**Slim robot vacuum that also mops**

**Who and why**
- For flats with hard floors, rugs and low sofas. Our brand sells it below its mapping robots; a contract maker builds it.
- Owners want daily floor care without attending to it, and little to empty and refill.

**Volume and cost**
- 50,000 a year.
- At most €75 ex works, without dock.

**Size and mass**
- Passes under furniture with 90 mm clear.
- Body at most 380 mm across, brushes aside.
- At most 3.2 kg dry.

**Performance**
- 2,700 Pa suction.
- Room for 0.35 litre of dust, weighing up to 0.4 kg, and 0.25 litre of water.
- One hour's cleaning on a charge, at an average draw of 46 W.
- At least 0.25 m/s on hard floor.
- Crosses 12 mm door sills, also when full.
- Cleans along walls and into corners.

**Behaviour**
- Notices furniture at a push of 3 N or less.
- Stops at stairs, and when lifted.
- Wets the floor only while it is moving.

**Must fit**
- Our standard battery: lithium-ion, 14.4 V, 3.2 Ah, 69 × 37.4 × 37.4 mm, with 8 A protection.
- Our existing dock: 19 V and an infrared beacon. Its two contacts are 72 mm apart, 49 mm behind the robot's foremost point, and reach 8 to 11 mm above the floor.

**Environment and standards**
- Indoors, with hair, grit and damp.
- IEC 60335-2-2; flame-retardant plastic round the battery.

**Service**
- The owner clears hair from brushes and wheels without opening the body. The battery can be changed with a common tool.

The designer's answer:

**1. What the brief asks of the machine**

Full, the robot weighs 3.12 + 0.4 + 0.3 = 3.82 kg, or 37.5 N. If the two drive wheels carry it all, each has 18.7 N. A wheel of 33 mm radius against a 12 mm sill has a lever of √(33² − 21²) = 25.5 mm, so it needs 0.48 N·m for a moment. The pack holds 14.4 × 3.2 = 46 Wh, which gives one hour at exactly 46 W.

**2. Seeing without a turret**

A laser turret adds some 20 mm. On a 78 mm body that makes 98 mm, which no longer passes under 90 mm, and it costs more than this price bears. The robot drives lanes by wheel counts. Seven infrared pairs look through a dark window in the bumper, a wall sensor looks to the right, and four drop sensors look down.

The height is a stack: floor at 10 mm, battery, main board at 56.5, button board at 66.5, deck and top plate to 78.

**3. Keeping the nose down**

Dust and water fill the rear, so the battery goes ahead of the wheels, 80 mm from the centre. Behind them it would unload the caster further. Even so, 0.3 kg of water 94 mm behind the axle takes 0.3 × 9.81 × 94 / 120 = 2.3 N off the caster. A 4 mm steel arc of about 0.22 kg in the nose puts 2.1 N back. With the arc alone a full tank would leave 1.4 N on the caster, and 0.4 kg of dust, which takes another 3.3 N, would set the tail down on the mop.

Two 10 mm steel blocks therefore hang under the arc, over the sensor board. Their 0.27 kg, 130 mm ahead of the axle, add 0.27 × 9.81 × 130 / 120 = 2.9 N. The estimate is 6.6 N on the caster dry, 4.3 N with a full tank and 1.0 N with the dust as well. The arc's four screws hold the blocks too, with their heads sunk clear of the board; both blocks are one blank, counterbored from opposite faces.

**4. Wheels that follow the floor**

- Each gearbox is a swinging arm, pivoted 69 mm ahead of its axle, and lets the wheel drop 26 mm. A spring gives 8.4 N at the tyre. The remaining weight holds the arm on its up stop, which sets the ride height.
- A 5,000 rpm brushed motor drives three stages of 12 to 47 teeth: 60:1, 83 rpm, 0.29 m/s. Two stages would need wheels of some 93 teeth, 56 mm across at module 0.6, and their case would hang about 2 mm above the floor.
- The drive is rated at 0.18 N·m and peaks at 0.7, against the 0.48 needed at a sill.
- The output gear is glass-filled nylon, the intermediate gears acetal on steel pins. The axle runs in two sintered bushes.
- When the wheel drops, a tab on the arm presses a microswitch. This is the lift signal.

**5. A cleaning head that floats**

The roller works over 146 mm with three flaps and three bristle strips. A head fixed to the chassis would lose a hollow floor or lift the wheels on a rug. This one pivots 60 mm ahead of the roller, moves 3 mm down and 4 mm up, and rides on two skids. An 8,400 rpm motor through 7:1 gives 1,200 rpm. A silicone bellows seals the moving throat to the bin.

**6. One drawer for dust, water and mop**

- Two containers would need two catches and two bays. One bin slides out rearwards, with dust on the right, water on the left and the mop underneath.
- The dust room has about 9,900 mm² × 43 mm = 0.43 litre, less the lid's seal. The tank has about 7,000 × 43 = 0.30 litre.
- Gravity feed would go on dripping at the dock. A small pump lifts the water instead, and a valve that opens at 2 kPa holds back the tank's 56 mm head, 0.55 kPa.
- Air passes from the bin through a 98 × 35 mm pleated filter and a duct to a bought blower behind the right wheel, and leaves through the side grille.

**7. A bumper that feels a touch and survives a blow**

The bumper covers the front half and moves 4 mm. Two sprung levers hold it forward and carry flags into optical switches, which touch nothing. Ribs land on the chassis at the end of travel, so a blow goes past levers and switches.

**8. Processes at 50,000 a year**

- Nearly every rigid plastic piece is injection moulded, with walls of about 2 mm and 0.6° draft as a rule. Slides are kept to where a side opening needs one, such as two in the shell and three in the bumper.
- White skin parts are ABS. The chassis and battery door are flame-retardant PC-ABS. Bin, lid and tank cover are smoked polycarbonate, so the fill can be seen. Gear cases are PA6-GF30.
- Roller core, flaps and scraper have one section throughout and are extruded. Foam, felt and cloth are die cut; bellows, boot and cradle are pressed in silicone; the axle is cold headed and its journals ground.
- For the price, wheels and brushes have brushed motors, gears repeat on both sides, and the bumper lever is symmetrical.

**9. Wires and plugs**

Each motor and sensor module has its own lead to the main board over the battery, with slack at arms and head. The lift switches have 1.25 mm plugs that do not enter the 2 mm sockets of pump, side brush and charging pads. In the pump's socket, a closed switch could short the pack.

**Building it**

1. Fit inserts, charging pads, drop sensors, caster and side brush drive to the chassis.
2. Build both wheel arms, lay them in their saddles, screw the housings over them and hook in the springs.
3. Add bumper switches and levers, wall sensor and baffle, then the head, blower, duct and main board.
4. Fill the bin with pump, filter and catch; weld the tank cover; hang the lid; add the mop; slide the bin in.
5. Hang on the bumper, plug in the shell's leads, and close the shell with eight screws from below. Screw on the bumper strip.
6. Add battery, door, roller, guard and side brush.

**Looking after it**

- The guard unclips and the roller lifts out. The caster's roller snaps out.
- One screw frees the side brush, two the battery door.

**Check against the brief**

- Height: met, 78 mm of 90. Body: met, 342 mm of 380; the soft side brush reaches some 50 mm further.
- Dry mass: to be weighed. The estimate is 3.12 kg, with 0.49 kg of steel in the nose, against 3.2.
- Suction: the blower is rated at 2,700 Pa; at the floor it is to be tested, and on hard floor the slowed blower misses it.
- Dust and water volume: met, about 0.4 and 0.3 litre to the brim, for 0.35 and 0.25.
- 0.4 kg of dust: to be weighed with bin and tank full. With the steel blocks 1.4 + 2.9 − 3.3 = 1.0 N stays on the caster; without them the tail would rest on the mop. The 1.0 N rests on estimated masses. If it proves less, the nose needs more steel, for which the mass limit leaves 0.08 kg.
- One hour: to be tested. A new pack, fully drained, just gives it at 46 W, with no reserve for ageing. At the full cleaning current of 3.7 A it would last only 3.2 / 3.7 = 52 minutes, so the controller slows the blower on hard floor, far enough to save at least 0.5 A on average; suction there then falls to 2,700 × (1.7 / 2.2)^⅔ = 2,270 Pa or less, and pick-up is to be tested. That misses the 2,700 Pa; the buyer must still choose between it and a shorter run.
- Speed: met, 0.29 m/s against 0.25.
- Sills: to be tested. The nose ramp clears 12 mm and the torque suffices, but grip is uncertain: a square edge asks both wheels for a friction coefficient of 25.5 / 21 = 1.2, so the lugs must hook it or the robot must cross at a slant. At peak torque the last acetal pinion may exceed its yield stress if one tooth tip takes the whole load; the motors' current limit must then come down towards 0.48 N·m.
- Walls: to be tested. Corners: only partly met; the side brush sweeps an 81 mm radius. A square corner lies √(68² + 71²) = 98 mm from its axis, so the last 17 mm are missed; the bristles must grow or the axis move outwards.
- Touch: about 2.7 N by estimate for a straight push, against 3; this and glancing pushes are to be tested, and if friction takes the rest the lever springs must be softer.
- Stairs: to be tested. The side drop sensors look 55 mm ahead of the axle, which leaves 0.19 s. None looks rearwards, so the robot can back down a stair, and bin and blower leave no room for a sensor behind the drive wheels. The controller therefore lets it back only along the track it has just driven, and the manual tells the owner to keep the dock, which it leaves backwards, away from stairs. Backing stays open until the buyer says whether this is enough.
- Lifting: to be tested; each dropped wheel trips a switch, and the controller must then stop the drives.
- Wetting only while moving: to be tested; it rests on pump control and the valve.
- Battery: met; its well leaves 69.8 × 38.1 × 38.7 mm for the pack. Dock: the pads lie 9.6 mm above the floor, 72 apart and 49 behind the front, which meets it with the caster down. With dust and water full only 1.0 N holds the caster down, so the nose can still rise on the contacts, and this is to be tested. The charger takes the dock's 19 V; homing on its beacon has yet to be tried.
- Service: met; the drive wheels are cleaned in place from below, and the battery door has two hexagon-socket screws.
- Hair, grit and damp: to be tested; rings at the wheel hubs and a felt washer at the side brush are to keep dirt out.
- IEC 60335-2-2: to be tested. The battery's well and door are V0 material.
- €75: not costed; parts and tools must be priced before release. No turret, brushed drives, shared gears and a single drawer serve it.
- Current: open. All drives at their limits take 7.9 A, just under the pack's 8 A; the limits' tolerance can trip it, so the roller motor's must be lowered. Pump, side brush and pad plugs are alike; only lead length keeps them apart. The left pad's lead is some 72 mm long, and the other two sockets lie over 100 mm from that pad.

The slower blower, unless the buyer chooses the shorter run, and the limit on backing are software, and must be in the controller before the first delivery.

design.py (build123d, millimetres) builds the pieces and their assembly, and ends with product, the parts list, where each made piece names the folder of its shop programs. Its other words: bodies: what moves as one, the first standing still; joins: how the copies of a body hold; joints: a tree, each at 0 in the pose drawn; stops: copies that meet at the end of a range; couples: gears, screws, belts and cables; followers: pushed along until they touch; rolls: how it runs on the floor; springs: their two ends; cables: drawn only; order: each copy with the way it comes from, and how far; show: about six seconds of the product at work; along: threaded on before the wire is fixed; bends: pressed aside as the other moves; limbs: a latch, tab or flap that bends as part of its piece; yearly: how many are made in a year; spec: the ratings, loads, sizes and flows of such a product; drives: what moves each axis; tools: tool points with their payload. Part 1 of 4:

FILE: design.py
"""Slim round robot vacuum cleaner with mop. The nose points to -y, and the robot's left side is +x."""

from math import acos, atan2, cos, degrees, hypot, pi, radians, sin, sqrt, tan

from build123d import *


# Mouldings and screws
WALL, RIB, DRAFT = 2.0, 1.6, 0.6
SCREW_PILOT, SCREW_HOLE, SCREW_BOSS = 2.3, 3.2, 6.2  # thread-forming screw 2.9
SMALL_PILOT, SMALL_HOLE, SMALL_BOSS = 1.75, 2.5, 4.8  # thread-forming screw 2.2
PRESS, FILLED_PRESS = 0.05, 0.02  # interference in plain and in glass-filled plastics
LEFT, RIGHT = SIDES = (1, -1)

# Skin
DIAMETER, HEIGHT = 342, 78
SKIN_R, SKIN_DRAFT, SHELL_WALL = 168, 1.0, 2.5
SKIRT_Z, SHOULDER_Z, RIM_Z = 13, 74, 77
RIM_INNER_R, RIM_TOP_R, SHELL_END_Y = 160.5, 163.5, 13
DECK_R, DECK_Z, DECK_TOP = 157.5, 72.7, 75.5
PLATE_R, PLATE_FLAT_R, PLATE_FLAT_Y, PLATE_SLOPE = 158.5, 143.5, -4.5, 3
PANEL_HALF, PANEL_REAR_Y, PANEL_CORNER, PANEL_BEVEL, PANEL_DEPTH, PANEL_CROWN = 47, -14, 19, 4.5, 1.0, 0.4
PAD_Y, PAD_SIZE, PAD_CORNER, PAD_TOP, PAD_FLANGE, KEY_LINE_Y, KEY_SLIT = -88, 44, 11, 77.8, 1.2, -93.5, 0.5
KEYS, KEY_ROOT_Y, KEY_LEAF, KEY_GAP, KEY_STROKE, KEY_RELIEF = [(11, -102), (-11, -102)], -87, 1.1, 0.4, 0.25, 0.8
PLATE_PEGS = [(100, -90), (-100, -90), (20, 125)]
GRILLE_FROM, GRILLE_TO, GRILLE_COLUMNS = 146, 168.4, 18
GRILLE_Z, GRILLE_ROWS, GRILLE_PITCH = 22, 11, 3.8
DIAMOND_REAR, DIAMOND_FRONT = (6.2, 3.8), (3.8, 2.6)
SLIT_HALF, SLIT_Z = 12, 72
BAY_HALF, BAY_TOP = 134, 66

# Bumper; its centre lies ahead of the body's
BUMPER_Y, BUMPER_END_Y, BUMPER_WALL, BUMPER_TRAVEL = -2, 2, 2.8, 4
STRIP_Z, BUMPER_Z, BUMPER_RIB_Z, BUMPER_RIB_FROM = 16, 19.5, 27, 187.6
WINDOW_Z, WINDOW_HEIGHT, WINDOW_END_Y, PANE, WINDOW_SEAT = 47.5, 24, -10.5, 2.0, 1.9
FLANGE_R, FLANGE_Z, BUMPER_YIELD = 153, 70.3, 2
FRONT_OPENINGS, SIDE_OPENING, BUMPER_STOPS = [(-127, -88), (-72, 72), (88, 127)], (-94, -26), (241, 299)
STRIP_SCREW_R, STRIP_SCREWS = 167.4, (192, 222, 254, 286, 318, 348)

FLOOR_Z, FLOOR_TOP, FLOOR_R, BOWL_R, CHASSIS_WALL = 10, 13, 150, 153, 3.4
LEDGE_Z, LEDGE_TOP, CHASSIS_R, CHASSIS_TOP, FLANK_R = 18.2, 21, 158, 70, 165.1
TOWERS = [(150.5, -8), (-150.5, -8), (63, -108), (-63, -108), (146, 27), (-146, 27), (148, 56), (0, -22.5)]
TOWER_D, TOWER_BORE, TOWER_SEAT, TOWER_TOP = 12.6, 7.4, 57, 59
FLOOR_RIB, FLOOR_RIB_TOP, BULKHEAD_Y, BULKHEAD_TOP = 2.0, 20, -34.5, 50
BULKHEAD_WALL, BULKHEAD_X, BULKHEAD_STEP_X, BULKHEAD_STEP_Z = 3, (34, 76), 56, 32
SENSOR_SILL, SENSOR_NOTCHES = 39.5, [(219, 227), (231, 260), (264, 276), (280, 309), (313, 321), (187.5, 198)]
NOSE_Y, NOSE_SLOPE, SKID_X, SKID_Z, SKID_Y = -140.5, 30, 24, 4, (-120, -112)
BATTERY, BATTERY_Y, WELL_HALF, WELL_ROOF, WELL_TOP, BATTERY_LEAD_Z = (69, 37.4, 37.4), -80, 42, 51.9, 54.3, 41  # four 18650 cells of 18.5, wrapped
PACK_SOCKET_Z, PACK_LEAD_X, PACK_LEAD_Y = 37, 38.6, -10.8
DOOR_HALF, DOOR_DEPTH, DOOR_THICK, DOOR_SCREW_X = 53, 45, 2.2, 47
CONTACT_X, CONTACT_Y, CONTACT, CONTACT_THICK, CONTACT_TAB, CONTACT_LIP = 36, -124, (15, 20), 0.4, 4, 2.5
DROP_R, DROP_ANGLES, DROP_EAR, DROP_SEAT = 142.5, (292, 248, 336.5, 203.5), 8, 18
WALL_SENSOR, WALL_SENSOR_EAR, WALL_SENSOR_PEG, WALL_SENSOR_Z = (-146.5, -34.5), 14, 2, 42
WEIGHT_R, WEIGHT_FROM, WEIGHT_Z, WEIGHT_THICK, WEIGHT_SCREW_R, WEIGHT_ANGLES = (118, 152), 225, 64.2, 4, 143, (241, 265, 275, 299)
BLOCK_R, BLOCK_ARC, BLOCK_THICK, BLOCK_SINK = (133, 153), (273, 309), 10, 3.5  # the left one; the sensor board's ribbon is folded between the two

# Boards
BOARD_THICK = 1.6
MAIN_BOARD, MAIN_BOARD_Y, MAIN_BOARD_Z = (110, 84), -71.5, 56.5
MAIN_HOLES = [(x, y) for x in (49, -49) for y in (37, -37)]
# The main board's sockets: the way their mouths look, and their place along that edge
SOCKETS = {"battery": (0, -21), "left wheel": (0, -2.5), "left side drop": (0, 15), "left lift": (0, 28.5),
           "wall": (180, -25.5), "side brush": (180, -14.5), "right wheel": (180, -2.5), "right side drop": (180, 15), "right lift": (180, 28.5),
           "left front drop": (270, 39), "left bumper": (270, 27.5), "pads": (270, 17), "eyes": (270, 0), "right bumper": (270, -27.5), "right front drop": (270, -39),
           "roller": (90, 24), "pump": (90, 13), "keys": (90, -17), "blower": (90, -36)}
PH_RISE, GH_RISE = 2.6, 1.9  # height of the wires over the board in side-entry JST PH and GH plugs
KEY_BOARD, KEY_BOARD_Y, KEY_BOARD_Z, KEY_SWITCH_HEIGHT = (64, 44), -87, 66.5, 5.1
KEY_HOLES, KEY_SOCKET_X, RADIO_AT, ANTENNA, ANTENNA_AT = [(28, -12), (-28, -12)], -20, (12, 9.5), (40, 10, 0.3), (0, 15)
EYE_BOARD_R, EYE_BOARD_FROM, EYE_BOARD_Z = (134, 153), 219, 51
EYE_HOLE_R, EYE_HOLE_ANGLES = 138.5, (229, 254, 286, 311)
EYE_ANGLES, EYE_PITCH, BEACON_ANGLES = (223.5, 234.5, 249, 270, 291, 305.5, 316.5), 8, (256.5, 283.5)
BAFFLE_R, BAFFLE_TIP, BAFFLE_BASE, BAFFLE_SCREW_R, BAFFLE_ANGLES = (146, 152, 160.5), 5.6, 1.8, 143.5, (241, 299)

# Wheel modules. A gearbox has its own frame: origin on the axle, -x towards the motor, z outwards.
AXLE_Y, WHEEL_R, WHEEL_X, WHEEL_WIDTH, RIM_R, LUGS = -2, 33, 117, 16, 28, 20
MODULE, PINION_TEETH, GEAR_TEETH, SHIFT, BACKLASH = 0.6, 12, 47, 0.35, 0.1
STAGE = MODULE * (PINION_TEETH + GEAR_TEETH) / 2
ARM_X, ARM_RISE, ARM_DROP, ARM_PIVOT, ARM_HOOK = 97, 15, 22, (-66, -22), (-53, 20)
ARM_SPLIT, ARM_FLOOR, ARM_WIDTH = 4.5, 16.9, 18.7
ARM_EARS = [(-15, 19.5), (-30, -19.5), (19.5, 0), (-70.5, 4)]
GEAR_FACE, GEAR_STEP, CLUSTER_LENGTH, FIRST_GEAR_Z = 3.5, 4.5, 9, 2.5
AXLE_D, AXLE_FROM, AXLE_SEAT, AXLE_END, AXLE_FLATS, BUSH = 5, -1.3, 23, 30, 4.25, (5, 8, 4)
JOURNAL_D, JOURNAL_Z, JOURNAL_PLAY = 4, 3.1, 0.05
HEEL, HEEL_X, EYE_THICK = 18.5, 114.5, 2.4
BUSH_BOSS_D, TAB_D, TAB_LENGTH, GEAR_PIN, GEAR_PIN_Z = 12, 7, 10.5, 20, (-0.2, -2.2)
WHEEL_MOTOR = dict(d=24.4, length=31, pilot=6.4, shaft=2.0, out=7.5, holes=17, tail=7)  # size 370
HOUSING_X, HOUSING_Y, HOUSING_TOP = (93.5, 120, 138), (-82, -42, 35.3), 71.8
HOUSING_FEET, FOOT_SEAT = [(89.3, -76), (89.3, 31.5), (142.2, 10)], 21
SPRING_X, SPRING_ANCHOR, SPRING_SLOT = ARM_X + ARM_SPLIT + EYE_THICK / 2, (28, 65), 7.2
DROP_SWITCH_X, DROP_SWITCH_Z, DROP_SWITCH_TRAVEL, DROP_SWITCH_PRESSED = 89, 17.4, 2.2, 1.5

# Cleaning head. Its gearbox has a frame like the wheels'.
ROLLER_Y, ROLLER_Z, ROLLER_R, ROLLER_HALF, CORE_R, CORE_FLATS, SLOT_R = 12, 18.3, 18.8, 75, 11, 12, 8.4
HOOD_R, HOOD_X, HOOD_Z, HEAD_PIVOT_Y, HEAD_DROP, HEAD_FLOAT = 19.5, (-83, 78), 6, -48, 3, 3.8
THROAT_HALF, THROAT_Y, THROAT_Z = 36, 43, (25, 41)
BRISTLE_R, DOVETAIL = ROLLER_Z - 0.05, 3.2
HEAD_ARM_X, HEAD_REST_Y, STUB_X, STUB_D, CAP_PEG_Y = (14, 30), -16.2, 30.3, 4, -10.4
BELLOWS_Y, BELLOWS_LIP, BELLOWS_GRIP, BELLOWS_FLARE, BELLOWS_SKIN = (36.5, 41.5), 2.5, 0.3, 22, 0.65
GUARD_Z, GUARD_HOOK_X, GUARD_RIB_X, GUARD_SKID_X, SCRAPER_Y = 3.5, (55, -55), (68, 0, -68), 76.6, 29.5
ROLLER_TEETH = (12, 55, 23, 35)
ROLLER_IDLER, ROLLER_REACH, ROLLER_RISE = MODULE * sum(ROLLER_TEETH[2:]) / 2, MODULE * sum(ROLLER_TEETH) / 2, 50
ROLLER_SPLIT, ROLLER_WIDTH, DRIVE_SQUARE = 9.6, 14.1, 5.5
ROLLER_COVER_EARS, ROLLER_FOOT_EARS = [(-15, -22.3), (-5, 19.6), (-53.1, 0)], [(-28, -19.3), (-19, 21.6)]
ROLLER_MOTOR = dict(d=27.7, length=38, pilot=10, shaft=2.3, out=11.7, holes=16, tail=0)  # size 385

# Side brush
BRUSH_AT, BRUSH_R, BRUSH_Z, BRUSH_ARM, BRUSH_ANGLES = (-102, -102), 81, 7.3, 21, (170, 290, 50)
BRUSH_HUB_R, BRUSH_DROOP, TUFT_D, TUFT_GRIP = 12, 12, 2.5, 7
BRUSH_DRIVE_Z, BRUSH_DRIVE_TURN, BRUSH_DRIVE_EARS = 21, 20, [(10, -17), (45, 0)]

# Caster
CASTER_Y, CASTER_TRAIL, CASTER_R, CASTER_WIDTH, FORK_R = -128, 6, 10, 14, 18.5
FORK_SKIRT, FORK_ROOF, CASTER_SEAT, CASTER_TOP, STEM_D, CASTER_PIN = 14, 23, 27, 36, 4, (2.5, 24)

# Bumper levers, on the left side
LEVER_AT, LEVER_Z, LEVER_TIP_ANGLE, LEVER_TIP_R, LEVER_TAIL = (36, -138), 32.5, 290, 3, 28
LEVER_EYE, LEVER_ANCHOR, LEVER_SWITCH, LEVER_SWITCH_EAR = (3, 18), (60, -120), (29.5, -109), 6.5

# Fan
FAN_AT, FAN_Z, FAN_TOP, FAN_MOTOR_D, FAN_INLET_D = (-112, 66.3), 26, 45, 32, 24
DUCT_X, DUCT_Y, DUCT_Z, DUCT_SCREWS = (-127, -87), (51, 97.4), (47, 62.2), [(-87.5, 41), (-131.5, 91)]
FOAM, DUCT_FOAM, FOAM_WEB, SPOUT, SPOUT_POST, IMPELLER_R = 3, 4, 4.5, (-38, -29.3, -12.3), (-143, 56.3), 25
BOOT_Y, BOOT_TOP, BOOT_BACK, BOOT_WALL, BOOT_GRIP = (34.5, 86.5), 64.5, [(-147, 58), (-135.5, 84)], 1.5, 0.3

# Bin and tank
BIN_R, BIN_BAND_Z, BIN_NOTCH_HALF, BIN_TOP, LID = 167.4, 19, 30, 63, 2.2
CATCH_HALF, CATCH_Z, CATCH_TOP, CATCH_TRAVEL = 17.5, 35.5, 48.5, 3.5
RECESS_ANGLE, RECESS_HALF, GRIP_LINES, GRIP_Z, GRIP_PITCH = 127.6, 10, (8, 5.5, 3), 44, 1.8
BIN_FRONT_Y, BIN_SIDE_X, BIN_WING_Y, BIN_GAP, BIN_OVERTRAVEL, BIN_WALL, BIN_FLOOR = 46, -78, 100, 0.5, 1.5, 2.6, 20
RUNNER_X, MOP_ROOM_X, LEDGE_Y = (-76.9, 98), (-71, 93), 53.5
TANK_X, DIRECTOR, BIN_TRAVEL, LID_SWING, LID_LAND, LID_SQUEEZE, LID_BAR_X = 44, 0.4, 260, 270, 2, 1.1, (-70, -63)
LATCH_Y, LATCH_Z, LATCH_HALF, LATCH_BARB, LATCH_SWING = 150.1, 51, 3, 0.8, 4
HINGE_Y, HINGE_Z, KNUCKLE_R, KNUCKLE_X, LUG_X, HINGE_PIN, KNUCKLE_BORE = 43.25, 62.5, 2.7, (23.2, 29.7), (30, 33, 36), 2, 2.05
CHIMNEY_HALF, CHIMNEY_Y, CATCH_POST_Y, CATCH_GATE_Y, CATCH_PLAY, CHEEK, STRIKE_Y = 21, 149.4, 157, 160, 0.15, 2.2, 156.3
FILTER, FILTER_X, FILTER_Y, TRAY_RIM, MESH, FILTER_SQUEEZE = (98, 35, 10), -66, 99.8, 2, 2, 1.2
MOUTH_HALF, MOUTH_Z, FLAP_Z, FLAP_THICK, FLAP_SWING = 34, (27, 39.5), (24.5, 44), 0.5, 70
PUMP_AT, PUMP_TOP, FILLER_AT, FILLER_D, PLUG_Z = (56, 59), 60.5, (95, 95), 16, 52
HOSE_D, HOSE_BORE, HOSE_Z, HOSE_REACH, HOSE_BEND, GROMMET_R = 3.6, 2.3, 57.5, 24, 8, 3.5
MOP_R, MOP_Z, MOP_PEGS, MOP_OUTLETS = 136, 3, [(-55, 78), (75, 84), (0, 122)], (-47, -17, 13, 43)
MOP_X, MOP_NOSE, MOP_HEEL, MOP_SLOPE, MOP_HOOK_X = (-70, 90), (41, 8.6), (54.5, 2), 30, (-62, 80)
MOP_CLOTH, MOP_MAGNETS, MAGNET = 4, [(-15, 95), (30, 95)], (6, 3)


def polar(r, angle, centre=(0, 0)):
    return centre[0] + r * cos(radians(angle)), centre[1] + r * sin(radians(angle))


def turn(point, angle, centre=(0, 0)):
    """The point turned about the origin and then moved to centre."""
    return polar(hypot(*point), degrees(atan2(point[1], point[0])) + angle, centre)


def both(points):
    return [(side * x, y) for side in SIDES for x, y in points]


def lean(height, angle=DRAFT):
    return height * tan(radians(angle))


def skin(z):
    return SKIN_R - lean(z - SKIRT_Z, SKIN_DRAFT)


def on_arm(point, drop=0):
    """The y and z of a point of the wheel gearbox, with the arm swung down by drop."""
    pivot = turn(ARM_PIVOT, -ARM_RISE, (AXLE_Y, WHEEL_R))
    return turn((point[0] - ARM_PIVOT[0], point[1] - ARM_PIVOT[1]), -ARM_RISE - drop, pivot)


def on_head(point):
    """The y and z of a point of the roller gearbox."""
    return turn(point, -ROLLER_RISE, (ROLLER_Y, ROLLER_Z))


PIVOT_Y, PIVOT_Z = on_arm(ARM_PIVOT)
TAB_Y, TAB_Z = on_arm((-2 * STAGE, 0), ARM_DROP)
SADDLE_X = (HOUSING_X[0] + 1.2, HOUSING_X[1] - 1.2)
BUMPER_CENTRE = (0, BUMPER_Y)
BAY_FRONT_Y, BAY_WING_Y = BIN_FRONT_Y - BIN_OVERTRAVEL, BIN_WING_Y - BIN_OVERTRAVEL
LEVER_TIP = polar(skin(LEVER_Z) - BUMPER_WALL - LEVER_TIP_R, LEVER_TIP_ANGLE, BUMPER_CENTRE)
EYE_HOLES = [polar(EYE_HOLE_R, a) for a in EYE_HOLE_ANGLES]
BRUSH_SCREWS = [turn(p, BRUSH_DRIVE_TURN, BRUSH_AT) for p in BRUSH_DRIVE_EARS]
WEIGHT_SCREWS = [polar(WEIGHT_SCREW_R, a) for a in WEIGHT_ANGLES]
BAFFLE_SCREWS = [polar(BAFFLE_SCREW_R, a) for a in BAFFLE_ANGLES]
CAP_SCREWS = both([(STUB_X + 2.9, HEAD_PIVOT_Y + 6)])


# Sketches. An outline is the list of its corner arcs (x, y, radius), anticlockwise; hollow corners have a negative radius.
def circle(at, d):
    return [(*at, d / 2)]


def circles(points, d):
    return [circle(at, d) for at in points]


def slot(a, b, width):
    return [(*a, width / 2), (*b, width / 2)]


def rounded(points, radius=1.0):
    """A polygon with its corners rounded; a third figure in a point is that corner's own radius."""
    if sum(a[0] * b[1] - b[0] * a[1] for a, b in zip(points, points[1:] + points[:1])) < 0:
        points = points[::-1]
    arcs = []
    for before, corner, after in zip(points[-1:] + points[:-1], points, points[1:] + points[:1]):
        r, at = corner[2] if len(corner) > 2 else radius, Vector(corner[:2])
        back, on = (Vector(before[:2]) - at).normalized(), (Vector(after[:2]) - at).normalized()
        centre = at + (back + on).normalized() * (r / sin(acos(back.dot(on)) / 2))
        arcs.append((centre.X, centre.Y, r if on.cross(back).Z > 0 else -r))
    return arcs


def oblong(x0, x1, y0, y1, radius=1.0):
    return rounded([(x0, y0), (x1, y0), (x1, y1), (x0, y1)], radius)


def centred(at, length, width, radius=1.0, angle=0):
    return [(*turn((x, y), angle, at), r) for x, y, r in oblong(-length / 2, length / 2, -width / 2, width / 2, radius)]


def to_rim(points, rim, radius):
    """An outline through the points, from -x to +x, whose two ends run rearwards to the round rim."""
    (x0, _), (x1, _) = points[0][:2], points[-1][:2]
    arcs = rounded([(x0, 2 * rim), *points, (x1, 2 * rim)], radius)[1:-1]
    start, end = [(x, sqrt((rim - radius) ** 2 - x * x), radius) for x in (x0 + radius, x1 - radius)]
    return [start, *arcs, end, (0, 0, rim)]


def sector(first, last, inner, outer):
    middle = outer / cos(radians(last - first) / 2)
    return rounded([polar(inner, first), polar(middle, first), polar(middle, last), polar(inner, last)])


def sketch(outline, grow=0):
    arcs = [(Vector(x, y), r + grow) for x, y, r in outline]
    if len(arcs) == 1:
        return Face(Wire.make_circle(arcs[0][1], Plane(arcs[0][0])))
    normals, edges = [], []
    for (a, ra), (b, rb) in zip(arcs, arcs[1:] + arcs[:1]):
        tilt = (ra - rb) / (b - a).length
        normals.append(atan2((b - a).Y, (b - a).X) - (acos(tilt) if abs(tilt) < 1 - 1e-9 else acos(round(tilt))))
    for k, (centre, r) in enumerate(arcs):
        start, end = normals[k - 1], normals[k]
        sweep = (end - start) % (2 * pi) if r > 0 else -((start - end) % (2 * pi))
        points = [centre + Vector(cos(a), sin(a)) * r for a in (start, start + sweep / 2, end)]
        following, radius = arcs[(k + 1) % len(arcs)]
        goal = following + Vector(cos(end), sin(end)) * radius
        edges.append(Edge.make_three_point_arc(*points))
        if (goal - points[2]).length > 1e-5:
            edges.append(Edge.make_line(points[2], goal))
    return Face(Wire(edges))


def polygon(points):
    return Face(Wire.make_polygon(points))


# Features
def prism(outline, start, end, draft=DRAFT, grow=0, on=Plane.XY):
    """The outline extruded from start, where it has its size, to end; it narrows by the draft on the way."""
    solid = Solid.extrude(sketch(outline, grow), (0, 0, end - start))
    if draft:
        sides = [face for face in solid.faces() if abs(face.normal_at().Z) < 0.5]
        solid = solid.draft(sides, Plane.XY, draft if end > start else -draft)
    return on.location * Pos(0, 0, start) * solid


def pad(outlines, start, end, draft=DRAFT, grow=0, on=Plane.XY, mode=Mode.ADD):
    add([prism(outline, start, end, draft, grow, on) for outline in outlines], mode=mode)


def pocket(outlines, start, end, draft=DRAFT, grow=0, on=Plane.XY):
    pad(outlines, start, end, draft, grow, on, Mode.SUBTRACT)


def holes(points, d, start, end, on=Plane.XY):
    pocket(circles(points, d), start, end, 0, on=on)


def seats(points, d, mouth, floor):
    """Bores along z with a lead-in at their mouth."""
    lead = 0.3 if floor > mouth else -0.3
    turned([(0, mouth), (d / 2 + abs(lead), mouth), (d / 2, mouth + lead), (d / 2, floor), (0, floor)], points, mode=Mode.SUBTRACT)


def slab(points, start, end, on=Plane.XY, mode=Mode.ADD):
    """A sharp-cornered polygon, extruded without draft."""
    extrude(on.offset(start) * polygon(points), end - start, dir=on.z_dir, mode=mode)


def ring(profile, at=(0, 0), arc=(0, 360)):
    """The profile of (radius, z) points revolved about an upright axis."""
    return Pos(*at) * Rot(0, 0, arc[0]) * Solid.revolve(Plane.XZ * polygon(profile), arc[1] - arc[0], Axis.Z)


def turned(profile, points=((0, 0),), arc=(0, 360), mode=Mode.ADD):
    add([ring(profile, at, arc) for at in points], mode=mode)


def posts(tips, root, back, small=False):
    """Screw bosses from root to the tips (x, y, z), with a lead-in; tall ones are cored from the wall's back."""
    d, pilot, depth = (SMALL_BOSS, SMALL_PILOT, 6.5) if small else (SCREW_BOSS, SCREW_PILOT, 9.5)
    way = 1 if root > back else -1
    add([prism(circle((x, y), d), z, (root + back) / 2, -DRAFT) for x, y, z in tips])
    cores = [prism(circle((x, y), d - 2.2), back, z - way * (depth + 1.5)) for x, y, z in tips if abs(z - root) > depth + 3]
    for x, y, z in tips:
        floor = z - way * min(depth, abs(z - back) - 1)
        cores.append(ring([(0, floor), (pilot / 2, floor), (pilot / 2, z - way * 0.4), (pilot / 2 + 0.3, z), (0, z)], (x, y)))
    add(cores, mode=Mode.SUBTRACT)


def facing(angle, centre=(0, 0)):
    """An upright plane through the centre that looks towards the angle."""
    return Plane((*centre, 0), x_dir=(*polar(1, angle + 90), 0), z_dir=(*polar(1, angle), 0))


ACROSS, REARWARD = Plane.YZ, facing(90)  # sketches in (y, z) extruded along x, and in (-x, z) extruded along y


def skin_cone(inset, z0, z1, centre=(0, 0)):
    return ring([(0, z0), (skin(z0) - inset, z0), (skin(z1) - inset, z1), (0, z1)], centre)


def gear_sketch(teeth, shift=0.0):
    """Involute teeth of 20 degrees, the first one on +x."""
    pitch_r = MODULE * teeth / 2
    base, tip, root = pitch_r * cos(radians(20)), pitch_r + MODULE * (1 + shift), pitch_r - MODULE * (1.25 - shift)
    involute = lambda r: tan(acos(base / r)) - acos(base / r)
    half = lambda r: degrees((MODULE * (pi / 2 + 2 * shift * tan(radians(20))) - BACKLASH / 2) / (2 * pitch_r) + involute(pitch_r) - involute(max(r, base)))
    edges, radii = [], (root, pitch_r, tip)
    for a in (360 * k / teeth for k in range(teeth)):
        edges.append(Edge.make_three_point_arc(*[polar(r, a - half(r)) for r in radii]))
        edges.append(Edge.make_line(polar(tip, a - half(tip)), polar(tip, a + half(tip))))
        edges.append(Edge.make_three_point_arc(*[polar(r, a + half(r)) for r in radii[::-1]]))
        edges.append(Edge.make_line(polar(root, a + half(root)), polar(root, a + 360 / teeth - half(root))))
    return Face(Wire(edges))


def toothed(teeth, shift, start, end):
    extrude(Pos(0, 0, start) * gear_sketch(teeth, shift), end - start, dir=(0, 0, 1))


def hexagon(flats):
    return [polar(flats / sqrt(3), 60 * k) for k in range(6)]


# Skin
def diamonds():
    """The exhaust grille, drawn along x. The two rearmost columns and the lowest row are blind."""
    cutters = []
    for column in range(GRILLE_COLUMNS):
        along = column / (GRILLE_COLUMNS - 1)
        shrink = max(0, (along - 0.3) / 0.7)
        w, h = [(a + (b - a) * shrink) / 2 for a, b in zip(DIAMOND_REAR, DIAMOND_FRONT)]
        for row in range(1 - column % 2, GRILLE_ROWS, 2):
            z = GRILLE_Z + row * GRILLE_PITCH
            mouth = facing(GRILLE_FROM + along * (GRILLE_TO - GRILLE_FROM)).offset(skin(z))
            depth = 1.3 if column < 2 or row == 0 else 1.6 * SHELL_WALL
            ends = []
            for x, size in ((depth, 1 - 0.02 * depth), (-1, 1.02)):
                corners = [(-w * size, z), (0, z - h * size), (w * size, z), (0, z + h * size)]
                ends.append(Pos(x, 0) * mouth.location * Wire.make_polygon(corners))
            cutters.append(Solid.make_loft(ends, ruled=True))
    return cutters


def make_upper_shell():
    inner = lambda z: skin(z) - SHELL_WALL
    rim = [(DECK_R - 2, DECK_Z), (RIM_INNER_R - 0.5, DECK_Z), (RIM_TOP_R - 1.5, DECK_TOP - 1.6), (inner(DECK_Z), DECK_Z), (inner(SKIRT_Z), SKIRT_Z),
           (SKIN_R, SKIRT_Z), (skin(SHOULDER_Z), SHOULDER_Z), (RIM_TOP_R, RIM_Z), (RIM_INNER_R, RIM_Z), (RIM_INNER_R - 0.3, DECK_TOP), (DECK_R - 2, DECK_TOP)]
    nose = oblong(-200, 200, -200, SHELL_END_Y)
    bay_ribs = [slot((x, BIN_FRONT_Y + 4), (x, sqrt(159**2 - x * x)), RIB) for x in (-60, -30, 30, 60, 100)]
    bay_ribs += [slot((-70, 80), (128, 80), RIB), slot((-105, 115), (105, 115), RIB), slot((-26, STRIKE_Y + RIB / 2), (26, STRIKE_Y + RIB / 2), RIB)]
    bay_ribs += [slot((x, STRIKE_Y - 6), (x, STRIKE_Y + 0.5), RIB) for x in (-24, -16, 16, 24)]
    tracks = [slot((x, STRIKE_Y + 1), (x, sqrt(164.8**2 - x * x)), RIB) for x in (CHIMNEY_HALF - 1, 1 - CHIMNEY_HALF)]
    with BuildPart() as shell:
        turned(rim)
        pocket([nose], SHOULDER_Z, SKIRT_Z - 1, -DRAFT)
        pocket([nose], SHOULDER_Z, HEIGHT, 0)
        pocket([oblong(-BAY_HALF - 0.4, BAY_HALF + 0.4, 80, 200)], SKIRT_Z, BAY_TOP)
        pad([circle((0, 0), 2 * DECK_R)], DECK_Z, DECK_TOP, 0)
        # Ribs over the bin, with the catch's strike and the tracks that lead its hooks there
        pad(bay_ribs, DECK_Z, BAY_TOP)
        pad(tracks, SHOULDER_Z, BAY_TOP)
        pad([centred((PUMP_AT[0], BAY_FRONT_Y - 1.3), 7.6, RIB, 0.7)], DECK_Z, PLUG_Z + 11)
        # Ribs under the deck, and the seat of the button pad
        deck_ribs = [slot((side * x, -sqrt(148**2 - x * x)), (side * x, BIN_FRONT_Y - 8), RIB) for side in SIDES for x in (44, 78)]
        deck_ribs += [slot((-half, y), (half, y), RIB) for half, y in ((88, 30), (88, 0), (88, -48), (90, -117))]
        pad(deck_ribs, DECK_Z, DECK_Z - 3, 1)
        pocket([oblong(-PAD_SIZE / 2 - 3.2, PAD_SIZE / 2 + 3.2, KEY_ROOT_Y + 0.3, PAD_Y + PAD_SIZE / 2 + 3.2)], DECK_TOP, DECK_TOP - PAD_FLANGE, 0)
        pocket([centred((0, PAD_Y + PAD_SIZE / 2 + 3), 7, 3.2)], DECK_TOP, DECK_TOP - PAD_FLANGE, 0)  # room for the pad's gate mark
        pocket([oblong(-PAD_SIZE / 2 - 1, PAD_SIZE / 2 + 1, PAD_Y - PAD_SIZE / 2 - 1, KEY_LINE_Y)], DECK_TOP, DECK_TOP - KEY_RELIEF, 0)  # overtravel for the keys' tips
        pocket([centred((0, PAD_Y - 1), PAD_SIZE - 4, PAD_SIZE - 4, 4)], DECK_TOP, DECK_Z, 0)
        # Bosses for the chassis, the counterweight and two boards
        posts([(*at, TOWER_TOP) for at in TOWERS] + [(*at, WEIGHT_Z + WEIGHT_THICK) for at in WEIGHT_SCREWS], DECK_Z, DECK_TOP)
        posts([(*at, EYE_BOARD_Z) for at in EYE_HOLES] + [(x, y + KEY_BOARD_Y, KEY_BOARD_Z + BOARD_THICK) for x, y in KEY_HOLES], DECK_Z, DECK_TOP, small=True)
        holes(PLATE_PEGS, 3, DECK_Z, DECK_TOP)
        pocket([slot((-SLIT_HALF, SLIT_Z), (SLIT_HALF, SLIT_Z), 1.0)], skin(SLIT_Z) - 1.2, SKIN_R, 0, on=REARWARD)
        add(diamonds(), mode=Mode.SUBTRACT)
    return shell.part


def make_top_plate():
    panel_z = HEIGHT - PANEL_DEPTH
    crown_r = (PANEL_HALF**2 + PANEL_CROWN**2) / (2 * PANEL_CROWN)
    pad_outline = centred((0, PAD_Y), PAD_SIZE, PAD_SIZE, PAD_CORNER)
    with BuildPart() as panel:
        pad([oblong(-PANEL_HALF, PANEL_HALF, -200, PANEL_REAR_Y, PANEL_CORNER)], panel_z, HEIGHT + 0.5, -degrees(atan2(PANEL_BEVEL, PANEL_DEPTH)), grow=0.5)
        with BuildSketch(Plane.XZ) as crown:
            with BuildLine():
                arc = RadiusArc((-PANEL_HALF - 8, panel_z - 0.1), (PANEL_HALF + 8, panel_z - 0.1), crown_r)
                Polyline(arc @ 1, (PANEL_HALF + 8, DECK_Z), (-PANEL_HALF - 8, DECK_Z), arc @ 0)
            make_face()
        extrude(crown.sketch, 220, mode=Mode.SUBTRACT)
    with BuildPart() as plate:
        pad([circle((0, 0), 2 * PLATE_R)], DECK_TOP, HEIGHT, 3)
        # A shallow bevel, wider at the rear than at the nose
        turned([(PLATE_FLAT_R, HEIGHT), (SKIN_R, HEIGHT), (SKIN_R, HEIGHT - lean(SKIN_R - PLATE_FLAT_R, PLATE_SLOPE))], [(0, PLATE_FLAT_Y)], mode=Mode.SUBTRACT)
        add(panel.part, mode=Mode.SUBTRACT)
        pocket([pad_outline], DECK_TOP, HEIGHT, 0, grow=0.3)
        pocket([pad_outline], panel_z - 0.6, HEIGHT, -50, grow=0.1)
        pad(circles(PLATE_PEGS, 2.6), DECK_TOP, DECK_Z - 0.5, 3)
    return plate.part


def make_button_pad():
    """Its front is a thin leaf, slit in two halves, each of which bends down on to one key's switch."""
    half, root, under = PAD_SIZE / 2, KEY_ROOT_Y + 0.5, PAD_TOP - KEY_LEAF
    with BuildPart() as button:
        pad([centred((0, PAD_Y), PAD_SIZE, PAD_SIZE, PAD_CORNER)], DECK_TOP, PAD_TOP, 2)
        chamfer(button.edges().group_by(Axis.Z)[-1], 0.3)
        slab([(KEY_LINE_Y - 0.3, PAD_TOP), (KEY_LINE_Y, PAD_TOP - 0.1), (KEY_LINE_Y + 0.3, PAD_TOP)], -half, half, ACROSS, Mode.SUBTRACT)
        pocket([slot((0, KEY_LINE_Y - KEY_SLIT), (0, PAD_Y - PAD_SIZE), KEY_SLIT)], DECK_TOP, PAD_TOP, 0)
        # Leaf, flange and pushers
        slab([(PAD_Y - half - 1, DECK_TOP), (PAD_Y - half - 1, under), (KEY_ROOT_Y - 1, under), (KEY_ROOT_Y, DECK_TOP)], -half, half, ACROSS, Mode.SUBTRACT)
        pad([rounded([(-half - 3, root), (-half + 2, root), (-half + 2, PAD_Y + half - 3, 8), (half - 2, PAD_Y + half - 3, 8), (half - 2, root),
                      (half + 3, root), (half + 3, PAD_Y + half + 3, 4), (-half - 3, PAD_Y + half + 3, 4)])], DECK_TOP, DECK_TOP - PAD_FLANGE, 2)
        pad(circles(KEYS, 2.4), under, KEY_BOARD_Z + BOARD_THICK + KEY_SWITCH_HEIGHT + KEY_GAP, 2)
    return button.part


def make_counterweight():
    """A full tank, 94 behind the axle, would lift the caster; with this plate in the nose it keeps 1.4 N, to which the blocks under it add 2.9 N"""
    inner, outer = WEIGHT_R
    with BuildPart() as weight:
        turned([(inner, 0), (outer, 0), (outer, WEIGHT_THICK), (inner, WEIGHT_THICK)], arc=(WEIGHT_FROM, 540 - WEIGHT_FROM))
        pocket([slot((x, y), (0.9 * x, 0.9 * y), 8) for x, y in TOWERS[2:4]], 0, WEIGHT_THICK, 0)
        fillet([edge for edge in weight.edges().filter_by(Axis.Z) if min(abs(hypot(edge.center().X, edge.center().Y) - r) for r in WEIGHT_R) < 0.01], WEIGHT_THICK / 2)
        holes(EYE_HOLES, 6.5, 0, WEIGHT_THICK)
        holes(WEIGHT_SCREWS, WEIGHT_THICK, 0, WEIGHT_THICK)
    return weight.part


def make_left_nose_block():
    """With its twin it keeps 1.0 N on the caster when dust and water are full. The screws' heads are sunk, clear of the sensor board"""
    inner, outer = BLOCK_R
    with BuildPart() as block:
        turned([(inner, 0), (outer, 0), (outer, BLOCK_THICK), (inner, BLOCK_THICK)], arc=BLOCK_ARC)
        fillet(block.edges().filter_by(Axis.Z), 2)
        holes(EYE_HOLES[2:3], 6.5, 0, BLOCK_THICK)
        holes(WEIGHT_SCREWS[2:], 4, 0, BLOCK_THICK)
        holes(WEIGHT_SCREWS[2:], 6.5, 0, BLOCK_SINK)
    return block.part


def make_right_nose_block():
    with BuildPart() as block:
        add(make_left_nose_block())
        mirror(about=Plane.YZ, mode=Mode.REPLACE)
    return block.part


def window_band(inset, thick, gap=0.0):
    """The dark band with its round ends."""
    z0, z1, r = WINDOW_Z - WINDOW_HEIGHT, WINDOW_Z + WINDOW_HEIGHT, WINDOW_HEIGHT / 2
    band = ring([(skin(z0) - inset, z0), (skin(z0) - inset + thick, z0), (skin(z1) - inset + thick, z1), (skin(z1) - inset, z1)], BUMPER_CENTRE, (180, 360))
    return band & prism(slot((-200, WINDOW_Z), (WINDOW_END_Y - r, WINDOW_Z), WINDOW_HEIGHT), -200, 200, 0, gap, ACROSS)


def make_bumper():
    inner, rib_r = lambda z: skin(z) - BUMPER_WALL, DIAMETER / 2
    wall = [(inner(BUMPER_Z), BUMPER_Z), (skin(BUMPER_Z), BUMPER_Z), (skin(SHOULDER_Z), SHOULDER_Z), (RIM_TOP_R + 1.6, RIM_Z), (RIM_TOP_R + 0.3, RIM_Z),
            (RIM_TOP_R, FLANGE_Z + WALL), (FLANGE_R, FLANGE_Z + WALL), (FLANGE_R, FLANGE_Z), (inner(FLANGE_Z), FLANGE_Z)]
    rib = [(SKIN_R - 1, BUMPER_Z), (rib_r, BUMPER_Z), (rib_r - 0.15, BUMPER_RIB_Z - 1.2), (skin(BUMPER_RIB_Z) - 0.3, BUMPER_RIB_Z + 0.3)]
    coring = [(SKIN_R - 1.2, BUMPER_Z), (rib_r - 1.8, BUMPER_Z), (rib_r - 2.1, BUMPER_RIB_Z - 2.8), (SKIN_R - 0.9, BUMPER_RIB_Z - 2.8)]
    x, y = TOWERS[0]
    with BuildPart() as bumper:
        turned(wall, [BUMPER_CENTRE], (170, 370))
        behind = oblong(-200, 200, BUMPER_END_Y, 200)
        pocket([behind], SHOULDER_Z, STRIP_Z, -DRAFT)
        pocket([behind], SHOULDER_Z, HEIGHT, 0)
        turned(rib, [BUMPER_CENTRE], (BUMPER_RIB_FROM, 540 - BUMPER_RIB_FROM))
        # Coring of the rib and pilots for the strip
        add([ring(coring, BUMPER_CENTRE, (a + 1.2, b - 1.2)) for a, b in zip(STRIP_SCREWS, STRIP_SCREWS[1:])], mode=Mode.SUBTRACT)
        holes([polar(STRIP_SCREW_R, a, BUMPER_CENTRE) for a in STRIP_SCREWS], SMALL_PILOT, BUMPER_Z, BUMPER_Z + 5.8)
        # Lugs on two bosses of the shell, whose three-cornered slots centre the bumper and let it yield aside, and ribs that take a blow
        pad([oblong(side * (x - 6.5 - BUMPER_YIELD), side * (FLANGE_R + 3), y - 11, y + 7, 2) for side in SIDES], FLANGE_Z, FLANGE_Z + WALL, 0)
        play = SCREW_BOSS + 2 * lean(FLANGE_Z + WALL - TOWER_TOP) + 0.4
        corners = [(0, -0.2), (-BUMPER_YIELD, -BUMPER_TRAVEL - 0.3), (BUMPER_YIELD, -BUMPER_TRAVEL - 0.3)]
        pocket([[(side * x + across, y + ahead, play / 2) for across, ahead in corners] for side in SIDES], FLANGE_Z, FLANGE_Z + WALL, 0)
        tip_r = 1.3
        stops = []
        for a in BUMPER_STOPS:
            tip = Vector(polar(CHASSIS_R - lean(FLANGE_Z - LEDGE_Z) + tip_r, a)) - Vector(0, BUMPER_TRAVEL)
            stops.append(slot((tip.X, tip.Y), polar(inner(FLANGE_Z) + 0.9, degrees(atan2(tip.Y - BUMPER_Y, tip.X)), BUMPER_CENTRE), 2 * tip_r))
        pad(stops, FLANGE_Z, BUMPER_Z + 3)
        # Seat of the window, and five openings behind it
        add(window_band(WINDOW_SEAT, 4, 0.2), mode=Mode.SUBTRACT)
        sill, head = WINDOW_Z - WINDOW_HEIGHT / 2 + 2.5, WINDOW_Z + WINDOW_HEIGHT / 2 - 2.5
        pocket([oblong(*span, sill, head, 6) for span in FRONT_OPENINGS], 100, 175, 0, on=facing(270))
        pocket([oblong(*SIDE_OPENING, sill, head, 6)], -175, 175, 0, on=ACROSS)
    return bumper.part


def make_bumper_window():
    with BuildPart() as window:
        add(window_band(WINDOW_SEAT, PANE))
    return window.part


def make_bumper_strip():
    """Its inner lip runs under the chassis's ledge."""
    outer, lip_r, lip_top = DIAMETER / 2, BOWL_R + 2.4, LEDGE_Z - 0.4
    screws = [polar(STRIP_SCREW_R, a, BUMPER_CENTRE) for a in STRIP_SCREWS]
    with BuildPart() as strip:
        turned([(lip_r, STRIP_Z), (outer - 0.8, STRIP_Z), (outer - 0.05, STRIP_Z + 0.7), (outer, BUMPER_Z), (SKIN_R - 4, BUMPER_Z), (SKIN_R - 4.3, lip_top), (lip_r, lip_top)],
               [BUMPER_CENTRE], (BUMPER_RIB_FROM, 540 - BUMPER_RIB_FROM))
        # The ends of the bumper's foot
        for arc in ((179.3, BUMPER_RIB_FROM), (540 - BUMPER_RIB_FROM, 360.7)):
            turned([(lip_r, STRIP_Z), (skin(STRIP_Z) - 0.2, STRIP_Z), (skin(BUMPER_Z), BUMPER_Z), (SKIN_R - 4, BUMPER_Z), (SKIN_R - 4.3, lip_top), (lip_r, lip_top)], [BUMPER_CENTRE], arc)
        holes(screws, SMALL_HOLE, STRIP_Z, BUMPER_Z)
        holes(screws, 4.8, STRIP_Z, STRIP_Z + 2)
    return strip.part


def brush_arm(angle):
    """Its z runs along an arm of the side brush, outwards and down, from the hub's edge."""
    return Plane((*polar(BRUSH_HUB_R, angle), BRUSH_Z), x_dir=(*polar(1, angle + 90), 0), z_dir=(*polar(1, angle), -lean(1, BRUSH_DROOP)))


ARM_END = BRUSH_ARM - BRUSH_HUB_R


def side_brush_blank():
    """About its own axis, with the first arm on +x."""
    r = BRUSH_HUB_R
    with BuildPart() as hub:
        turned([(0, BRUSH_Z - 2), (r - 1, BRUSH_Z - 2), (r, BRUSH_Z), (r - 0.2, BRUSH_Z + 1.7), (4.7, BRUSH_Z + 1.7), (4.5, BRUSH_DRIVE_Z - 4), (0, BRUSH_DRIVE_Z - 4)])
        for a in (0, 120, 240):
            pad([circle((0, 0), TUFT_D + 1.5)], -1.6, ARM_END, 0, on=brush_arm(a))
        # Square socket and screw seat
        pocket([centred((0, 0), 5.1, 5.1, 0.5)], BRUSH_DRIVE_Z - 4, BRUSH_Z + 2.7, 0)
        holes([(0, 0)], 2.7, 0, BRUSH_DRIVE_Z)
        holes([(0, 0)], 5.6, 0, BRUSH_Z + 0.7)
    return hub.part


def make_side_brush_hub():
    r, floor = TUFT_D / 2, ARM_END - TUFT_GRIP
    with BuildPart() as hub:
        add(side_brush_blank())
        drilling = ring([(0, floor - 0.6 * r), (r, floor), (r, ARM_END), (0, ARM_END)])
        add([brush_arm(a).location * drilling for a in (0, 120, 240)], mode=Mode.SUBTRACT)
    return hub.part


def make_tuft():
    """Nylon bristles."""
    arm, d = brush_arm(0), 0.34
    with BuildPart() as tuft:
        pad([circle((0, 0), TUFT_D + 2 * PRESS)], ARM_END - TUFT_GRIP, ARM_END + 1, 0, on=arm)
        for k in range(-5, 6):
            rise = 0.35 if k % 2 else -0.35
            root, knee = arm.from_local_coords((0.2 * k, rise, ARM_END + 0.5)), arm.from_local_coords((0.6 * k, rise, ARM_END + 15))
            with BuildLine() as path:
                FilletPolyline(root, knee, (*polar(BRUSH_R, 1.25 * k), 1 if k % 2 else d / 2), radius=100)
            sweep(Face(Wire.make_circle(d / 2, Plane(root, z_dir=knee - root))), path.line)
    return tuft.part


# Bin and tank
def bin_outline(inset=0.0):
    """The bin's plan at its floor: a tongue behind the wheels, and a wing behind the fan."""
    rim, tip_r, corner_r = BIN_R - inset, 1.2, max(5 - inset, 1.2)
    wing_y = BIN_WING_Y + inset + tip_r
    arcs = to_rim([(-BAY_HALF, BIN_WING_Y + inset), (BIN_SIDE_X + inset, BIN_WING_Y + inset, 3 + inset), (BIN_SIDE_X + inset, BIN_FRONT_Y + inset, corner_r),
                   (BAY_HALF - BIN_GAP - inset, BIN_FRONT_Y + inset, corner_r)], rim, 1.2)
    return [(-sqrt((rim - tip_r) ** 2 - wing_y**2), wing_y, tip_r), *arcs[2:]]


def bin_windows():
    """The mouth, and the outlet to the fan."""
    mouth = oblong(-MOUTH_HALF, MOUTH_HALF, *MOUTH_Z, 4)
    outlet = oblong(-DUCT_X[1] + 3, -DUCT_X[0] - 4, DUCT_Z[0] + 3, DUCT_Z[1] - 3.5, 2)
    return [prism(mouth, BIN_FRONT_Y - 60, BIN_FRONT_Y + BIN_WALL, 0, on=REARWARD), prism(outlet, BIN_FRONT_Y - 60, BIN_WING_Y + BIN_WALL, 0, on=REARWARD)]


def pin_slots(forward):
    """Each hinge lug holds its pin in two crossed slots, one open forwards and one upwards."""
    outline = slot((HINGE_Y, HINGE_Z), (HINGE_Y - 5, HINGE_Z) if forward else (HINGE_Y, HINGE_Z + 5), HINGE_PIN + 0.2)
    first, last = LUG_X[:2] if forward else LUG_X[1:]
    return [prism(outline, s * first, s * last, 0, on=ACROSS) for s in SIDES]


def chimney():
    return to_rim([(-CHIMNEY_HALF, CHIMNEY_Y), (CHIMNEY_HALF, CHIMNEY_Y)], BIN_R - BIN_WALL + 0.1, 1)


TRAY = (FILTER[0] + 2 * TRAY_RIM, FILTER[1] + 2 * TRAY_RIM, FILTER[2] + FOAM + MESH)
TRAY_WEDGE = 0.2

def make_bin():
    underside, mid_r = BIN_FLOOR - WALL, BIN_R - BIN_WALL / 2
    rim_y = lambda x: sqrt((mid_r - 0.6) ** 2 - x * x)
    px, py = PUMP_AT
    seal_x, back_x, reach = FILTER_X - FOAM + FILTER_SQUEEZE - 1.1, FILTER_X + TRAY[2] + TRAY_WEDGE + 1.1, TRAY[0] / 2 - 5
    with BuildPart() as box:
        pad([bin_outline()], BIN_BAND_Z, BIN_TOP)
        pad([bin_outline()], BIN_BAND_Z, SKIRT_Z)
        turned([(BIN_R - 1, SKIRT_Z), (SKIN_R - 0.2, SKIRT_Z), (SKIN_R, BIN_BAND_Z), (BIN_R - 1, BIN_BAND_Z)], arc=(38, 142))
        pocket([bin_outline(BIN_WALL)], BIN_FLOOR, BIN_TOP, -DRAFT)
        pocket([bin_outline(WALL + 0.2)], SKIRT_Z, underside)
        pocket([oblong(-BIN_NOTCH_HALF, BIN_NOTCH_HALF, 158, 175)], SKIRT_Z, underside, 3)
        # Tank wall, pump pocket, chimney, the filter's slot with its sill, and runners
        walls = [slot((TANK_X, BIN_FRONT_Y + 2), (TANK_X, rim_y(TANK_X) - 0.2), BIN_WALL), oblong(TANK_X, px + 11.5, BIN_FRONT_Y + 1, py + 11.5, 3)]
        guides = [slot((x, y0), (x, y1), 2.2) for x in (seal_x, back_x) for y0, y1 in ((BIN_FRONT_Y + 2, FILTER_Y - reach), (FILTER_Y + reach, rim_y(x)))]
        walls += [oblong(-CHIMNEY_HALF - 2.4, CHIMNEY_HALF + 2.4, CHIMNEY_Y - 2.4, rim_y(CHIMNEY_HALF) + 0.8, 1.5)]
        pad(walls, BIN_FLOOR, BIN_TOP)
        pad(guides, BIN_FLOOR, BIN_FLOOR + TRAY[1])
        pad([slot((seal_x, FILTER_Y - reach - 2), (seal_x, FILTER_Y + reach + 2), 2.2)], BIN_FLOOR, BIN_FLOOR + FOAM_WEB + 1)
        pocket([oblong(TANK_X + 1.4, px + 9, BIN_FRONT_Y + BIN_WALL + 0.1, py + 9, 2), chimney()], BIN_FLOOR, BIN_TOP, -DRAFT)
        pad([slot((x, y), (x, rim_y(x)), RIB) for x, y in zip(RUNNER_X, (BIN_WING_Y - 4, BIN_FRONT_Y + 1.5))], underside, SKIRT_Z)
        # A rib in the chimney, with a lead-in and a groove for the lid's latch
        wall_y, face_y = CHIMNEY_Y - lean(LATCH_Z - BIN_FLOOR), LATCH_Y - 0.2
        pad([oblong(-LATCH_HALF, LATCH_HALF, CHIMNEY_Y - 1, face_y, 0.3)], LATCH_Z + 3.5, BIN_FLOOR, -DRAFT)
        slab([(wall_y, LATCH_Z + 3.5), (face_y + 0.2, LATCH_Z + 0.4), (face_y + 0.2, LATCH_Z + 3.5)], -5, 5, ACROSS, Mode.SUBTRACT)
        slab([(wall_y + 0.1, LATCH_Z - 0.6), (wall_y + 0.1, LATCH_Z - 3.5), (face_y + 1, LATCH_Z - 3.7), (face_y + 1, LATCH_Z + 1.1)], -5, 5, ACROSS, Mode.SUBTRACT)
        # Hinge lugs, and the seats of hose, pump and mop
        for s in SIDES:
            pad([circle((HINGE_Y, HINGE_Z), 2 * KNUCKLE_R)], s * LUG_X[0], s * LUG_X[2], 0, on=ACROSS)
            slab([(HINGE_Y, HINGE_Z - KNUCKLE_R), (BIN_FRONT_Y + 1, HINGE_Z - KNUCKLE_R), (BIN_FRONT_Y + 1, HINGE_Z), (HINGE_Y, HINGE_Z)], s * LUG_X[0], s * LUG_X[2], ACROSS)
        add(pin_slots(True) + pin_slots(False), mode=Mode.SUBTRACT)
        pocket([[(-px, HOSE_Z, GROMMET_R), (-px, BIN_TOP + 5, GROMMET_R + 0.15)]], py + 8, py + 13, 0, on=REARWARD)
        pad([circle(PUMP_AT, 8)], underside, SKIRT_Z)
        holes([PUMP_AT], 4 - PRESS, SKIRT_Z, BIN_FLOOR)
        pad(circles(MOP_PEGS, 4), underside, SKIRT_Z, 2)
        pad(circles(MOP_MAGNETS, MAGNET[0] + 3.2), underside, SKIRT_Z, 1)
        holes(MOP_MAGNETS, MAGNET[0] + 0.15, SKIRT_Z, SKIRT_Z + MAGNET[1])
        holes([(0, CATCH_POST_Y)], 4.7, underside, BIN_FLOOR)
        # Notches for the catch and the contacts, and a finger's recess under the lid
        pocket([oblong(-CATCH_HALF - 0.4, CATCH_HALF + 0.4, 160, 175)], CATCH_Z - CATCH_TRAVEL, BIN_TOP, -DRAFT)
        pocket([centred((CHIMNEY_HALF, CATCH_GATE_Y), 1.9, 4.4, 0.4)], BIN_TOP - CATCH_TRAVEL - 2, BIN_TOP, -DRAFT)  # room for the catch's gate mark
        pocket([oblong(px - 6, px + 6, BIN_FRONT_Y - 3, BIN_FRONT_Y + 5)], PLUG_Z, BIN_TOP, -DRAFT)
        pocket([rounded([(-RECESS_HALF - 5, BIN_TOP + 3), (4 - RECESS_HALF, BIN_TOP - 3, 4), (RECESS_HALF - 4, BIN_TOP - 3, 4), (RECESS_HALF + 5, BIN_TOP + 3)], 0.5)], 160, 170, 0, on=facing(RECESS_ANGLE))
        add(bin_windows(), mode=Mode.SUBTRACT)
    return box.part


def dust_room(inset):
    """The plan of the dust room and the filter's room behind it, at the height of the lid's gasket."""
    grow = lean(BIN_TOP - LID_LAND - BIN_FLOOR) - inset
    with BuildSketch(mode=Mode.PRIVATE) as room:
        add(sketch(bin_outline(BIN_WALL), grow) if grow > 0 else sketch(bin_outline(BIN_WALL - grow)))
        add(sketch(oblong(TANK_X - BIN_WALL / 2 + grow, 150, 30, 180)), mode=Mode.SUBTRACT)
        add(sketch(oblong(-CHIMNEY_HALF - 2.4, CHIMNEY_HALF + 2.4, CHIMNEY_Y - 2.4, 180, 2), -grow), mode=Mode.SUBTRACT)
    return room.sketch


def lid_seal(outer, inner, bar):
    """A band round the dust room between two insets, with a bar over the filter."""
    return dust_room(outer) - (dust_room(inner) - sketch(oblong(*bar, 30, 180, 0.5)))


def latch_window():
    return prism(oblong(-LATCH_HALF - 0.8, LATCH_HALF + 0.8, LATCH_Y - 1.5, LATCH_Y + 0.15, 0.3), BIN_TOP + LID, LATCH_Z - 0.6)


def make_bin_lid():
    """It swings right round on two pins, until it lies against the bin's front."""
    tip_y = LATCH_Y - LATCH_BARB
    with BuildPart() as lid:
        pad([bin_outline()], BIN_TOP, BIN_TOP + LID, 2, grow=-0.2)
        pocket([oblong(TANK_X - 1.3, 150, 30, 180), oblong(-CHIMNEY_HALF - 0.6, CHIMNEY_HALF + 0.6, CHIMNEY_Y - 0.6, 180)], BIN_TOP, BIN_TOP + LID, 0)
        # The land that carries the gasket down into the bin
        extrude(Pos(0, 0, BIN_TOP) * lid_seal(0.9, 2.9, (FILTER_X, FILTER_X + WALL)), LID_LAND, dir=(0, 0, -1))
        # A grip over the chimney, and under it the latch, which lets go at a lift of some 12 N
        pad([oblong(-9, 9, CHIMNEY_Y - 4, CHIMNEY_Y + 8, 2)], BIN_TOP, BIN_TOP + LID, 0)
        pad([oblong(-2 * LATCH_HALF, 2 * LATCH_HALF, LATCH_Y - 0.1, LATCH_Y + 1.5, 0.4)], BIN_TOP, LATCH_Z - 3)
        add(latch_window(), mode=Mode.SUBTRACT)
        slab([(LATCH_Y + 0.2, LATCH_Z + 0.35), (tip_y, LATCH_Z - 0.6), (tip_y, LATCH_Z - 1), (LATCH_Y + 0.2, LATCH_Z - 3)], -LATCH_HALF, LATCH_HALF, ACROSS)
        # Knuckles
        for s in SIDES:
            first, last = s * KNUCKLE_X[0], s * KNUCKLE_X[1]
            pad([circle((HINGE_Y, HINGE_Z), 2 * KNUCKLE_R)], first, last, 0, on=ACROSS)
            slab([(HINGE_Y, BIN_TOP), (BIN_FRONT_Y + 1, BIN_TOP), (BIN_FRONT_Y + 1, BIN_TOP + LID), (HINGE_Y, BIN_TOP + LID)], first, last, ACROSS)
            holes([(HINGE_Y, HINGE_Z)], KNUCKLE_BORE, first, last, ACROSS)
    return lid.part


def make_lid_gasket():
    """Its free edge wipes the dust room's walls under their rim; its bar lies on the filter's tray"""
    with BuildPart() as gasket:
        extrude(lid_seal(-LID_SQUEEZE, FOAM_WEB - LID_SQUEEZE, LID_BAR_X), FOAM, dir=(0, 0, 1))
    return gasket.part


def make_inlet_flap():
    """It hangs inside the bin's mouth from its glued top edge, at y = 0, and the air lifts it"""
    with BuildPart() as flap:
        pad([oblong(-MOUTH_HALF - 3, MOUTH_HALF + 3, FLAP_Z[0] - FLAP_Z[1], 0, 2)], 0, FLAP_THICK, 0)
    return flap.part


def between_cheeks(end):
    """The room between the catch's cheeks, from its base up or down to end."""
    half = CHIMNEY_HALF - CATCH_PLAY - CHEEK + lean(CATCH_Z - BIN_FLOOR)
    return prism(oblong(-half, half, 100, 200), CATCH_Z + (WALL if end > CATCH_Z else 0), end, -DRAFT)


def make_bin_catch():
    """Its cheeks lean like the bin's chimney, which guides them over 39 mm; a hook on each stands against the shell's strike."""
    hook_top, foot = BAY_TOP + 2.3, BIN_FLOOR + CATCH_TRAVEL + 0.3
    outer = CHIMNEY_HALF - CATCH_PLAY + lean(BIN_TOP - BIN_FLOOR)
    front = CHIMNEY_Y + CATCH_PLAY - lean(BIN_TOP - BIN_FLOOR)
    with BuildPart() as catch:
        # Cheeks with hooks, base, and the post for spring and stop screw
        pad([chimney()], foot, BIN_TOP, -DRAFT, grow=lean(foot - BIN_FLOOR) - CATCH_PLAY)
        add([between_cheeks(HEIGHT), between_cheeks(0)], mode=Mode.SUBTRACT)
        pocket([oblong(CHEEK - CHIMNEY_HALF + 0.3, CHIMNEY_HALF - CHEEK - 0.3, 140, LATCH_Y + 0.6, 0.5)], CATCH_Z, CATCH_Z + WALL, 0)
        pad([oblong(s * (outer - CHEEK + 0.05), s * (outer - 0.05), front + 0.05, STRIKE_Y + 0.05, 1) for s in SIDES], BIN_TOP, hook_top)
        slab([(front - 1, hook_top - 4.3), (STRIKE_Y - 1.4, hook_top), (front - 1, hook_top)], -25, 25, ACROSS, Mode.SUBTRACT)
        pad([circle((0, CATCH_POST_Y), 4.4)], CATCH_Z, BIN_FLOOR - WALL)
        holes([(0, CATCH_POST_Y)], SMALL_PILOT, BIN_FLOOR - WALL, BIN_FLOOR + 5)
        # The button, with round lower corners and three grip lines
        button = to_rim([(-CATCH_HALF, 163), (CATCH_HALF, 163)], BIN_R, 1)
        add(prism(button, CATCH_Z, CATCH_Z + WALL, 0) & prism(oblong(-CATCH_HALF - 0.1, CATCH_HALF + 0.1, CATCH_Z, HEIGHT, WALL), 160, 170, 0, on=REARWARD))
        pad([button], CATCH_Z + WALL, CATCH_TOP)
        for k, length in enumerate(GRIP_LINES):
            z, half = GRIP_Z - k * GRIP_PITCH, degrees(length / 2 / BIN_R)
            face = BIN_R - lean(z - CATCH_Z - WALL)
            turned([(face + 0.1, z - 0.6), (face - 0.2, z - 0.15), (face - 0.2, z + 0.15), (face + 0.1, z + 0.6)], arc=(90 - half, 90 + half), mode=Mode.SUBTRACT)
    return catch.part
